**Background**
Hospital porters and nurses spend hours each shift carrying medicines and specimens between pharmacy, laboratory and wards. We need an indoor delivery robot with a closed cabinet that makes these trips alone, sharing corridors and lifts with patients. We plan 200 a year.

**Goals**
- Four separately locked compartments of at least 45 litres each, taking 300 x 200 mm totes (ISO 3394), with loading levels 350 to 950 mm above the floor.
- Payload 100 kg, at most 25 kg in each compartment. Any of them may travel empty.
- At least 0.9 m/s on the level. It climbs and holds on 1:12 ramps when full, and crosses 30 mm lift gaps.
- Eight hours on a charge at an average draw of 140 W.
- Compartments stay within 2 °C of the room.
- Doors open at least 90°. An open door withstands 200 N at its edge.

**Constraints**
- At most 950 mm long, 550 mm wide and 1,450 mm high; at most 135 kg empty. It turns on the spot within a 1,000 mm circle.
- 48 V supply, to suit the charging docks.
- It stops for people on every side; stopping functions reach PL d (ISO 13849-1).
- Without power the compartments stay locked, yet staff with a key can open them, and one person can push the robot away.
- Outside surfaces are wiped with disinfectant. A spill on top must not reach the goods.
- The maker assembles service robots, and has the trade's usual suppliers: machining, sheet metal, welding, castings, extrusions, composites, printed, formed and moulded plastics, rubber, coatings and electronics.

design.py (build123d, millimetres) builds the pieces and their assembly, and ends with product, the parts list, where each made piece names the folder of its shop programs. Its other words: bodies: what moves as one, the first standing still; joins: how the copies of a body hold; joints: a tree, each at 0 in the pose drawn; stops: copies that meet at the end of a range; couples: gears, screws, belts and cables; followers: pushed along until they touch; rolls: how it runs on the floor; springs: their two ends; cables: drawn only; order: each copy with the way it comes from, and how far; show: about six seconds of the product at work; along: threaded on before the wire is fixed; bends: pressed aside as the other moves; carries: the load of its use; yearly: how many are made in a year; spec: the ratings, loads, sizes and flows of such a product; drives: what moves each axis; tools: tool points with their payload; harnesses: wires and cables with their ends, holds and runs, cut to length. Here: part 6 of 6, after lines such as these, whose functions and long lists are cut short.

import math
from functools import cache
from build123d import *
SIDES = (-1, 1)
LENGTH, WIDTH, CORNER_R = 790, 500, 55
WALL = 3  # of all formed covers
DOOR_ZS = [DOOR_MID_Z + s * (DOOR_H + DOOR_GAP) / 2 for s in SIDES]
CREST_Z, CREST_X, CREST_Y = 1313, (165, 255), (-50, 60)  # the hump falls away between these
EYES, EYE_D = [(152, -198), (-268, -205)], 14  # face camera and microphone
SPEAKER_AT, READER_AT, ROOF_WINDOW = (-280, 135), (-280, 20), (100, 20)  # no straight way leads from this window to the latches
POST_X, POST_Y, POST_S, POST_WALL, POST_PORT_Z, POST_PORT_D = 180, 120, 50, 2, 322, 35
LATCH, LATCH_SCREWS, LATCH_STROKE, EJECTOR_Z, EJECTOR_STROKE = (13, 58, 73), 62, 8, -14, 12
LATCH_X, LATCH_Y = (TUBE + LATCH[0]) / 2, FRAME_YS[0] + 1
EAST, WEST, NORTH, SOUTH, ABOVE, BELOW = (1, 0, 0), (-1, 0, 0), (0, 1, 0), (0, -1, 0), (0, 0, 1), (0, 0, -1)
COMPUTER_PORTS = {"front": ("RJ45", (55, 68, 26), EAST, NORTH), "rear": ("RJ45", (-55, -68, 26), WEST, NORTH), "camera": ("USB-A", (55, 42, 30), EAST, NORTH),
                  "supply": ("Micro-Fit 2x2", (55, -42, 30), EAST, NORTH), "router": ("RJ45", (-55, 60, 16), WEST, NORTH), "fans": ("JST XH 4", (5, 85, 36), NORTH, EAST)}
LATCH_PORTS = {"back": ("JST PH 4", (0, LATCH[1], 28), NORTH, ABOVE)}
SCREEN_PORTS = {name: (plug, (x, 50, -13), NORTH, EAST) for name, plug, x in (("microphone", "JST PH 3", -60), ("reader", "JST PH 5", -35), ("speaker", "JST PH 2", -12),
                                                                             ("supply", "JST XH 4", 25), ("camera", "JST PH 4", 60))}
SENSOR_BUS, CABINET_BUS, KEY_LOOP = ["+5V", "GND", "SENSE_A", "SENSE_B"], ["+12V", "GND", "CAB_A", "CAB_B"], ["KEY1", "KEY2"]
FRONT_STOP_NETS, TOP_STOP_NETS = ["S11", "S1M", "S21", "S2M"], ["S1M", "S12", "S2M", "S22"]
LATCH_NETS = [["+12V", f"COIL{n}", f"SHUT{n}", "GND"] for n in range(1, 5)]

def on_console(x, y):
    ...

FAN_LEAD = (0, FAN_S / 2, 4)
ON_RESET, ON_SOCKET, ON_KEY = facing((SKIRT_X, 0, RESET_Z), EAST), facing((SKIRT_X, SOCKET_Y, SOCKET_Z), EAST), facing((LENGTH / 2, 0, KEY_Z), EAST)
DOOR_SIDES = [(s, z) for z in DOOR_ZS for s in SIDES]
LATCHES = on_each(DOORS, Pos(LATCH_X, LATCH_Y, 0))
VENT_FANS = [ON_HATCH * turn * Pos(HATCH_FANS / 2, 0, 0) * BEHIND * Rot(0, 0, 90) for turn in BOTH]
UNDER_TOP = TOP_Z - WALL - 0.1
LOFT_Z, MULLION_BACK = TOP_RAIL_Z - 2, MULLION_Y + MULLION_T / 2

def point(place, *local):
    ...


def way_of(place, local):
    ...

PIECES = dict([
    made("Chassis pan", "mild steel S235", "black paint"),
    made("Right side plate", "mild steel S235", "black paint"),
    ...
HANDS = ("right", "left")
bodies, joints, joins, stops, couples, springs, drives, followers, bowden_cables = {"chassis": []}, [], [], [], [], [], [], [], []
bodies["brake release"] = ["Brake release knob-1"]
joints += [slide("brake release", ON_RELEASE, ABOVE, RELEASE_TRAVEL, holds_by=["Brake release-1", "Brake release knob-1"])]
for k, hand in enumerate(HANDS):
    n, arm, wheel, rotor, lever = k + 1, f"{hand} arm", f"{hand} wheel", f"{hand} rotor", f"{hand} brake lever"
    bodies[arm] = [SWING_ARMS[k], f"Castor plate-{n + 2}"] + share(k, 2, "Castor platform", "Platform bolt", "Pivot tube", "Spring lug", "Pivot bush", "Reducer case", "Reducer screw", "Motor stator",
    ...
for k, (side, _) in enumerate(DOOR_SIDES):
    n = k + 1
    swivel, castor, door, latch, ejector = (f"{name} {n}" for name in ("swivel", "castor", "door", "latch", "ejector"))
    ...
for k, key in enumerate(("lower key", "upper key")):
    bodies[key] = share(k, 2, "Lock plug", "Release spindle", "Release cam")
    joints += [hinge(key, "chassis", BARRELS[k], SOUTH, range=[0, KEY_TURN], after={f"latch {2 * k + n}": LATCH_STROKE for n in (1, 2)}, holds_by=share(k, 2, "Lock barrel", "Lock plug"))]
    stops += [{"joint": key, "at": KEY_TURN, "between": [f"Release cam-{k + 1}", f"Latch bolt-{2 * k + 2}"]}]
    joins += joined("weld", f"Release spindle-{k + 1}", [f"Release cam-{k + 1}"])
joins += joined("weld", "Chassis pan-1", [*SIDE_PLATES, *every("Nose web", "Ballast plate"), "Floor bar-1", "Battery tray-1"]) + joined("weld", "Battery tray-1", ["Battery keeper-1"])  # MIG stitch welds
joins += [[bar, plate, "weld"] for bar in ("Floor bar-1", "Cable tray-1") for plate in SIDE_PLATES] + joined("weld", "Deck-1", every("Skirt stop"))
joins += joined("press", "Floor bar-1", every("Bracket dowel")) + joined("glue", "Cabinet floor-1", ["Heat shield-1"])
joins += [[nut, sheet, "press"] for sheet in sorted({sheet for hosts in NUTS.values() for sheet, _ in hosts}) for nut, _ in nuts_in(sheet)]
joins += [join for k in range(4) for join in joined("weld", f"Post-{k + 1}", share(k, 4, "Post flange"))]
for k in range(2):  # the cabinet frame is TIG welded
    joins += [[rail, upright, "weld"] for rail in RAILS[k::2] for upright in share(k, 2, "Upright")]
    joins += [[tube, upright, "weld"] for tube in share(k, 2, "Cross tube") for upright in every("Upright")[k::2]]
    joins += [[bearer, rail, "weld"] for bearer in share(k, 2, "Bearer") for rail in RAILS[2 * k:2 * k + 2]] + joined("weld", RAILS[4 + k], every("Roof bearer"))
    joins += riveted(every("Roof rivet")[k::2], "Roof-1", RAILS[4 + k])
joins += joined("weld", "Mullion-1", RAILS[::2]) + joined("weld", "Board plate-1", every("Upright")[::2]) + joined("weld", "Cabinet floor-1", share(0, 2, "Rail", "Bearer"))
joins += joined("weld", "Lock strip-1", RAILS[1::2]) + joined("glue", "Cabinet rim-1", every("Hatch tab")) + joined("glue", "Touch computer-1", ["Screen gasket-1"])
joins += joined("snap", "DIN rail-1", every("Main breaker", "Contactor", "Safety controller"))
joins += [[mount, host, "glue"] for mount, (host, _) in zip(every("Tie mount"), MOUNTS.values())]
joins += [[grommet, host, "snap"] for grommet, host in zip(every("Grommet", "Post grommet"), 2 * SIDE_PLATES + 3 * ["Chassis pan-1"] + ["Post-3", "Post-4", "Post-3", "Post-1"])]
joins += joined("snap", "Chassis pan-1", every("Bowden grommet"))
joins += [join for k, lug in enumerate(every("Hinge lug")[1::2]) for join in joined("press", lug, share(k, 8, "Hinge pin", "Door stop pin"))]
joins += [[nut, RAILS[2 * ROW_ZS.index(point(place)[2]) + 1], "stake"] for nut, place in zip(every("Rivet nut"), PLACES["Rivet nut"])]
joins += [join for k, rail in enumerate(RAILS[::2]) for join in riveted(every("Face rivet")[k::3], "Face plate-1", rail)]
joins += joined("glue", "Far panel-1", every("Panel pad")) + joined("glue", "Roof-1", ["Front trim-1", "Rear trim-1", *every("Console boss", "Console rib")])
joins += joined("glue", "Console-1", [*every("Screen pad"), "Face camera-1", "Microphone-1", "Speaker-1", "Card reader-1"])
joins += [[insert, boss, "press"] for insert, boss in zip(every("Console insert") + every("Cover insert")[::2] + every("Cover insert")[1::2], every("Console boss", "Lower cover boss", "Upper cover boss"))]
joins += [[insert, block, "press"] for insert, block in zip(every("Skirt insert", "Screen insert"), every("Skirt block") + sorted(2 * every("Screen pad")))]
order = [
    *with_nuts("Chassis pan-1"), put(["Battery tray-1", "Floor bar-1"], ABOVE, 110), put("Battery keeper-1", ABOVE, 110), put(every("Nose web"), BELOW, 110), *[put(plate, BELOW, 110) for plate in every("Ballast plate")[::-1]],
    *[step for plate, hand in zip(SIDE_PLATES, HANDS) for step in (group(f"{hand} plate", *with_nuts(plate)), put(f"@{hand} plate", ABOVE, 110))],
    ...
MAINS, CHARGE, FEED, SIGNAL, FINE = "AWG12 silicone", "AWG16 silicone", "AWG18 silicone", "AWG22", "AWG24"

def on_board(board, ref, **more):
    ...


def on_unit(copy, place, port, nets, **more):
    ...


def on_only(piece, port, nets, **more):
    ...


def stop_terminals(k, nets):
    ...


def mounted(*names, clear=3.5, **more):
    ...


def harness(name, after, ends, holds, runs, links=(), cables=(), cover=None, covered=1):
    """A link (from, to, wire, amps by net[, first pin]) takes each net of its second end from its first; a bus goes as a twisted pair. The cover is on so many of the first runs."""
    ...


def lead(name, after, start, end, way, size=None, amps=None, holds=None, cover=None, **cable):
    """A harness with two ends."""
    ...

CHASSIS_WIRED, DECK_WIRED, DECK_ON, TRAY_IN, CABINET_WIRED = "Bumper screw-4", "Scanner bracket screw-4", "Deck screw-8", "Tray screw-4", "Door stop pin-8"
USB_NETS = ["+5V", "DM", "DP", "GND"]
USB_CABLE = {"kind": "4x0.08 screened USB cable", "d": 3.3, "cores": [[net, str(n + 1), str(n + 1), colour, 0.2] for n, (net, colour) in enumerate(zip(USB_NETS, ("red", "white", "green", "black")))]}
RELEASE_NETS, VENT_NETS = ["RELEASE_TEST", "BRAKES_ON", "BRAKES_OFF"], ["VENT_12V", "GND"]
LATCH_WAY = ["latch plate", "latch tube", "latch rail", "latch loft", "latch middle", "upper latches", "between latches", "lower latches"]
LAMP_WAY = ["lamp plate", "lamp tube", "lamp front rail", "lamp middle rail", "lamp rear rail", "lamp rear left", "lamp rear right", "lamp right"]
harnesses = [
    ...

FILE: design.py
    harness("Vent", "Vent nut-8",
            {"computer": on_only("Computer", COMPUTER_PORTS["fans"], 2 * VENT_NETS), **{f"fan {k}": on_unit(f"Fan-{k + 3}", place, ("lead", FAN_LEAD, NORTH, EAST), VENT_NETS) for k, place in enumerate(VENT_FANS)}},
            {}, [["computer", (-s * 8, 150, 345), (-s * 5, 215, 315), f"fan {k}"] for k, s in enumerate(SIDES)], [("computer", f"fan {k}", FINE, dict.fromkeys(VENT_NETS, 0.14), 2 * k) for k in range(2)]),
    lead("Trunk", DECK_WIRED, on_board("Motion board-1", "J7", after=DECK_ON), on_board("Lock board-1", "J1", after=CABINET_WIRED),
         [(215, -25, 210), "trunk deck", (190, -112, 245), (188, -119, 300), (208, -POST_Y, POST_PORT_Z), "trunk floor", (352, -72, 385), "trunk tube", "trunk plate", (368, -33, 850)],
         SIGNAL, {"+12V": 2.2, "GND": 2.2}, mounted("trunk deck", clear=4) | mounted("trunk floor", "trunk tube", "trunk plate", clear=4, after=CABINET_WIRED), "braid"),
    lead("Key", CABINET_WIRED, on_board("Lock board-1", "J2"), on_unit("Key switch-1", ON_KEY, ("solder", (0, 0, -26), BELOW, EAST), KEY_LOOP, pitch=6),
         [(362, 40, 850), "key plate", "key tube", (350, 25, 415)], SIGNAL, holds=mounted("key plate", "key tube", clear=2), cover="twisted"),
    harness("Latches", CABINET_WIRED,
            {"board": on_board("Lock board-1", "J3"), **{f"latch {k + 1}": on_unit(f"Latch case-{k + 1}", place, LATCH_PORTS["back"], LATCH_NETS[k], keyed=f"labelled door {k + 1}") for k, place in enumerate(LATCHES)}},
            mounted(*LATCH_WAY, clear=3.3) | {"beside spindle": {"by": "tape", "on": "Mullion-1", "at": [9.3, MULLION_BACK + 3, DOOR_ZS[1]], "along": list(BELOW)}},
            [["board", (364, -45, 950), *LATCH_WAY[:2], (335, -145, 1215), *LATCH_WAY[2:5], (8, -158, 1205), "upper latches", "beside spindle", *LATCH_WAY[6:]],
             *[[("lower latches", "upper latches")[k // 2], (s * 12, -130, z + 52), *[(-LATCH_X, -122, z)] * (s < 0), f"latch {k + 1}"] for k, (s, z) in enumerate(DOOR_SIDES)]],
            [("board", f"latch {k + 1}", FINE, dict.fromkeys(nets[:2], 1), 4 * k) for k, nets in enumerate(LATCH_NETS)], cover="braid"),
    harness("Corner lamps", CABINET_WIRED, {"board": on_board("Lock board-1", "J5", keyed="blue housing and label"), **{f"lamp {n}": on_board(f"Lamp board-{n + 2}", "J1") for n in range(1, 5)}}, mounted(*LAMP_WAY, clear=2),
            [["board", (362, 44, 950), *LAMP_WAY[:2], (335, 178, 1215), (290, 188, 1222), *LAMP_WAY[2:5], (-335, 175, 1215), "lamp rear left", (-354, 130, 1135), (-354, -75, 1142), "lamp rear right", (-354, -175, 1130), (-354, -158, 1030), (-352, -180, 996), "lamp 4"],
             ["lamp rear left", (-354, 158, 1030), (-352, 180, 996), "lamp 3"], ["lamp plate", (340, 90, 1020), (353, 185, 1000), "lamp 1"], ["board", (376, -10, 925), (360, -85, 960), "lamp right", (353, -175, 995), "lamp 2"]],
            [("board", f"lamp {k + 1}", FINE, {"+12V": 0.08, "LAMP": 0.08}, 2 * k) for k in range(4)], cover="tape"),
    harness("Console", "Roof rivet-4",
            {"board": on_board("Lock board-1", "J4"), **stop_terminals(1, TOP_STOP_NETS), "screen": on_only("Touch computer", SCREEN_PORTS["supply"], CABINET_BUS)},
            mounted("console plate", "console tube", "console roof"),
            [["board", (366, 5, 952), "console plate", "console tube", (335, 30, 1215), (226, 30, 1222), "console roof", (100, 20, 1235), (35, -45, 1285), "screen"],
             ["console tube", (335, 45, 1218), (245, 110, 1220), "stop in"], ["console tube", (338, 55, 1212), (318, 125, 1218), "stop out"]],
            [("board", "screen", SIGNAL, {"+12V": 0.9, "GND": 0.9}), ("board", "stop in", SIGNAL, {}), ("board", "stop out", SIGNAL, {})], cover="braid"),
    *[lead(piece, "Stop button contacts-2", on_unit(f"{piece}-1", place, ("lead", at, out, ABOVE), nets), on_only("Touch computer", SCREEN_PORTS[port], nets), ["tape", (SCREEN_PORTS[port][1][0] * 1.1, -72, 1293)],
           holds={"tape": {"by": "tape", "on": "Console-1", "at": point(on_console(*taped), 0, 0, -WALL - 2), "along": way_of(on_console(*taped), along)}}, **wire)
      for piece, place, at, out, port, nets, taped, along, wire in (
          ("Face camera", on_console(*EYES[0]), (0, 9, -8), NORTH, "camera", USB_NETS, (152, -110), NORTH, USB_CABLE),
          ("Microphone", on_console(*EYES[1]), (0, 9, -8), NORTH, "microphone", ["+5V", "MIC", "GND"], (-200, -110), NORTH, {"size": FINE}),
          ("Speaker", Pos(*SPEAKER_AT, UNDER_TOP), (0, -11, -12), SOUTH, "speaker", ["SPK1", "SPK2"], (-150, 72), EAST, {"size": FINE}),
          ("Card reader", Pos(*READER_AT, UNDER_TOP), (21, 0, -4), EAST, "reader", ["+5V", "TX", "RX", "WAKE", "GND"], (-130, 10), EAST, {"size": FINE}))],
]

AJAR = 5  # the striker is clear of its latch
ALL_LATCHES, ALL_DOORS, ALL_SWIVELS = ([f"{name} {n}" for n in range(1, 5)] for name in ("latch", "door", "swivel"))
product = {
    "name": "Hospital delivery robot with a four-door cabinet",
    "yearly": 200,
    "pieces": PIECES,
    "bodies": bodies,
    "joins": joins,
    "joints": joints,
    "stops": stops,
    "couples": couples,
    "followers": followers,
    "springs": springs,
    "bends": [[f"Door gasket-{n}", f"Door pan-{n}"] for n in range(1, 5)],
    "cables": bowden_cables,
    "drives": drives,
    "rolls": {"along": [1, 0, 0], "wheels": [[f"{hand} wheel", f"Tyre-{k + 1}"] for k, hand in enumerate(HANDS)] + [[f"castor {n}", f"Castor wheel-{n}"] for n in range(1, 5)]},
    "tools": [{"on": "Cabinet floor-1", "at": [0, 0, 720], "payload_kg": 100}],
    "carries": [{"on": [f"Liner shell-{n}" for n in range(1, 5)], "newtons": 981}],
    "harnesses": harnesses,
    "order": order,
    "show": [
        {"move": {"roll": -600}, "seconds": 1.2},
        *[{"move": move, "seconds": 0.1} for latch, door in zip(ALL_LATCHES, ALL_DOORS) for move in ({latch: LATCH_STROKE}, {door: AJAR}, {latch: 0})],
        {"move": dict.fromkeys(ALL_DOORS, 100), "seconds": 0.9},
        {"light": True, "seconds": 0.3},
        {"move": dict.fromkeys(ALL_DOORS, AJAR), "seconds": 0.8},
        {"move": dict.fromkeys(ALL_LATCHES, LATCH_STROKE), "seconds": 0.1},  # the strikers push the bolts aside by their ramps
        {"move": dict.fromkeys(ALL_DOORS, 0), "seconds": 0.1},
        {"move": dict.fromkeys(ALL_LATCHES, 0), "seconds": 0.1},
        {"move": {"roll": -500, **dict.fromkeys(ALL_SWIVELS, 180)}, "seconds": 0.7},
        {"move": {"roll": 0}, "seconds": 1.2},
    ],
    "spec": {"size": [None, WIDTH, CREST_Z], "grams": 121000, "volts": 48, "watts": 140, "run_hours": 8,
             "loads": [{"joint": door, "newtons": 200} for door in ALL_DOORS]},  # someone leans on an open door's edge
}
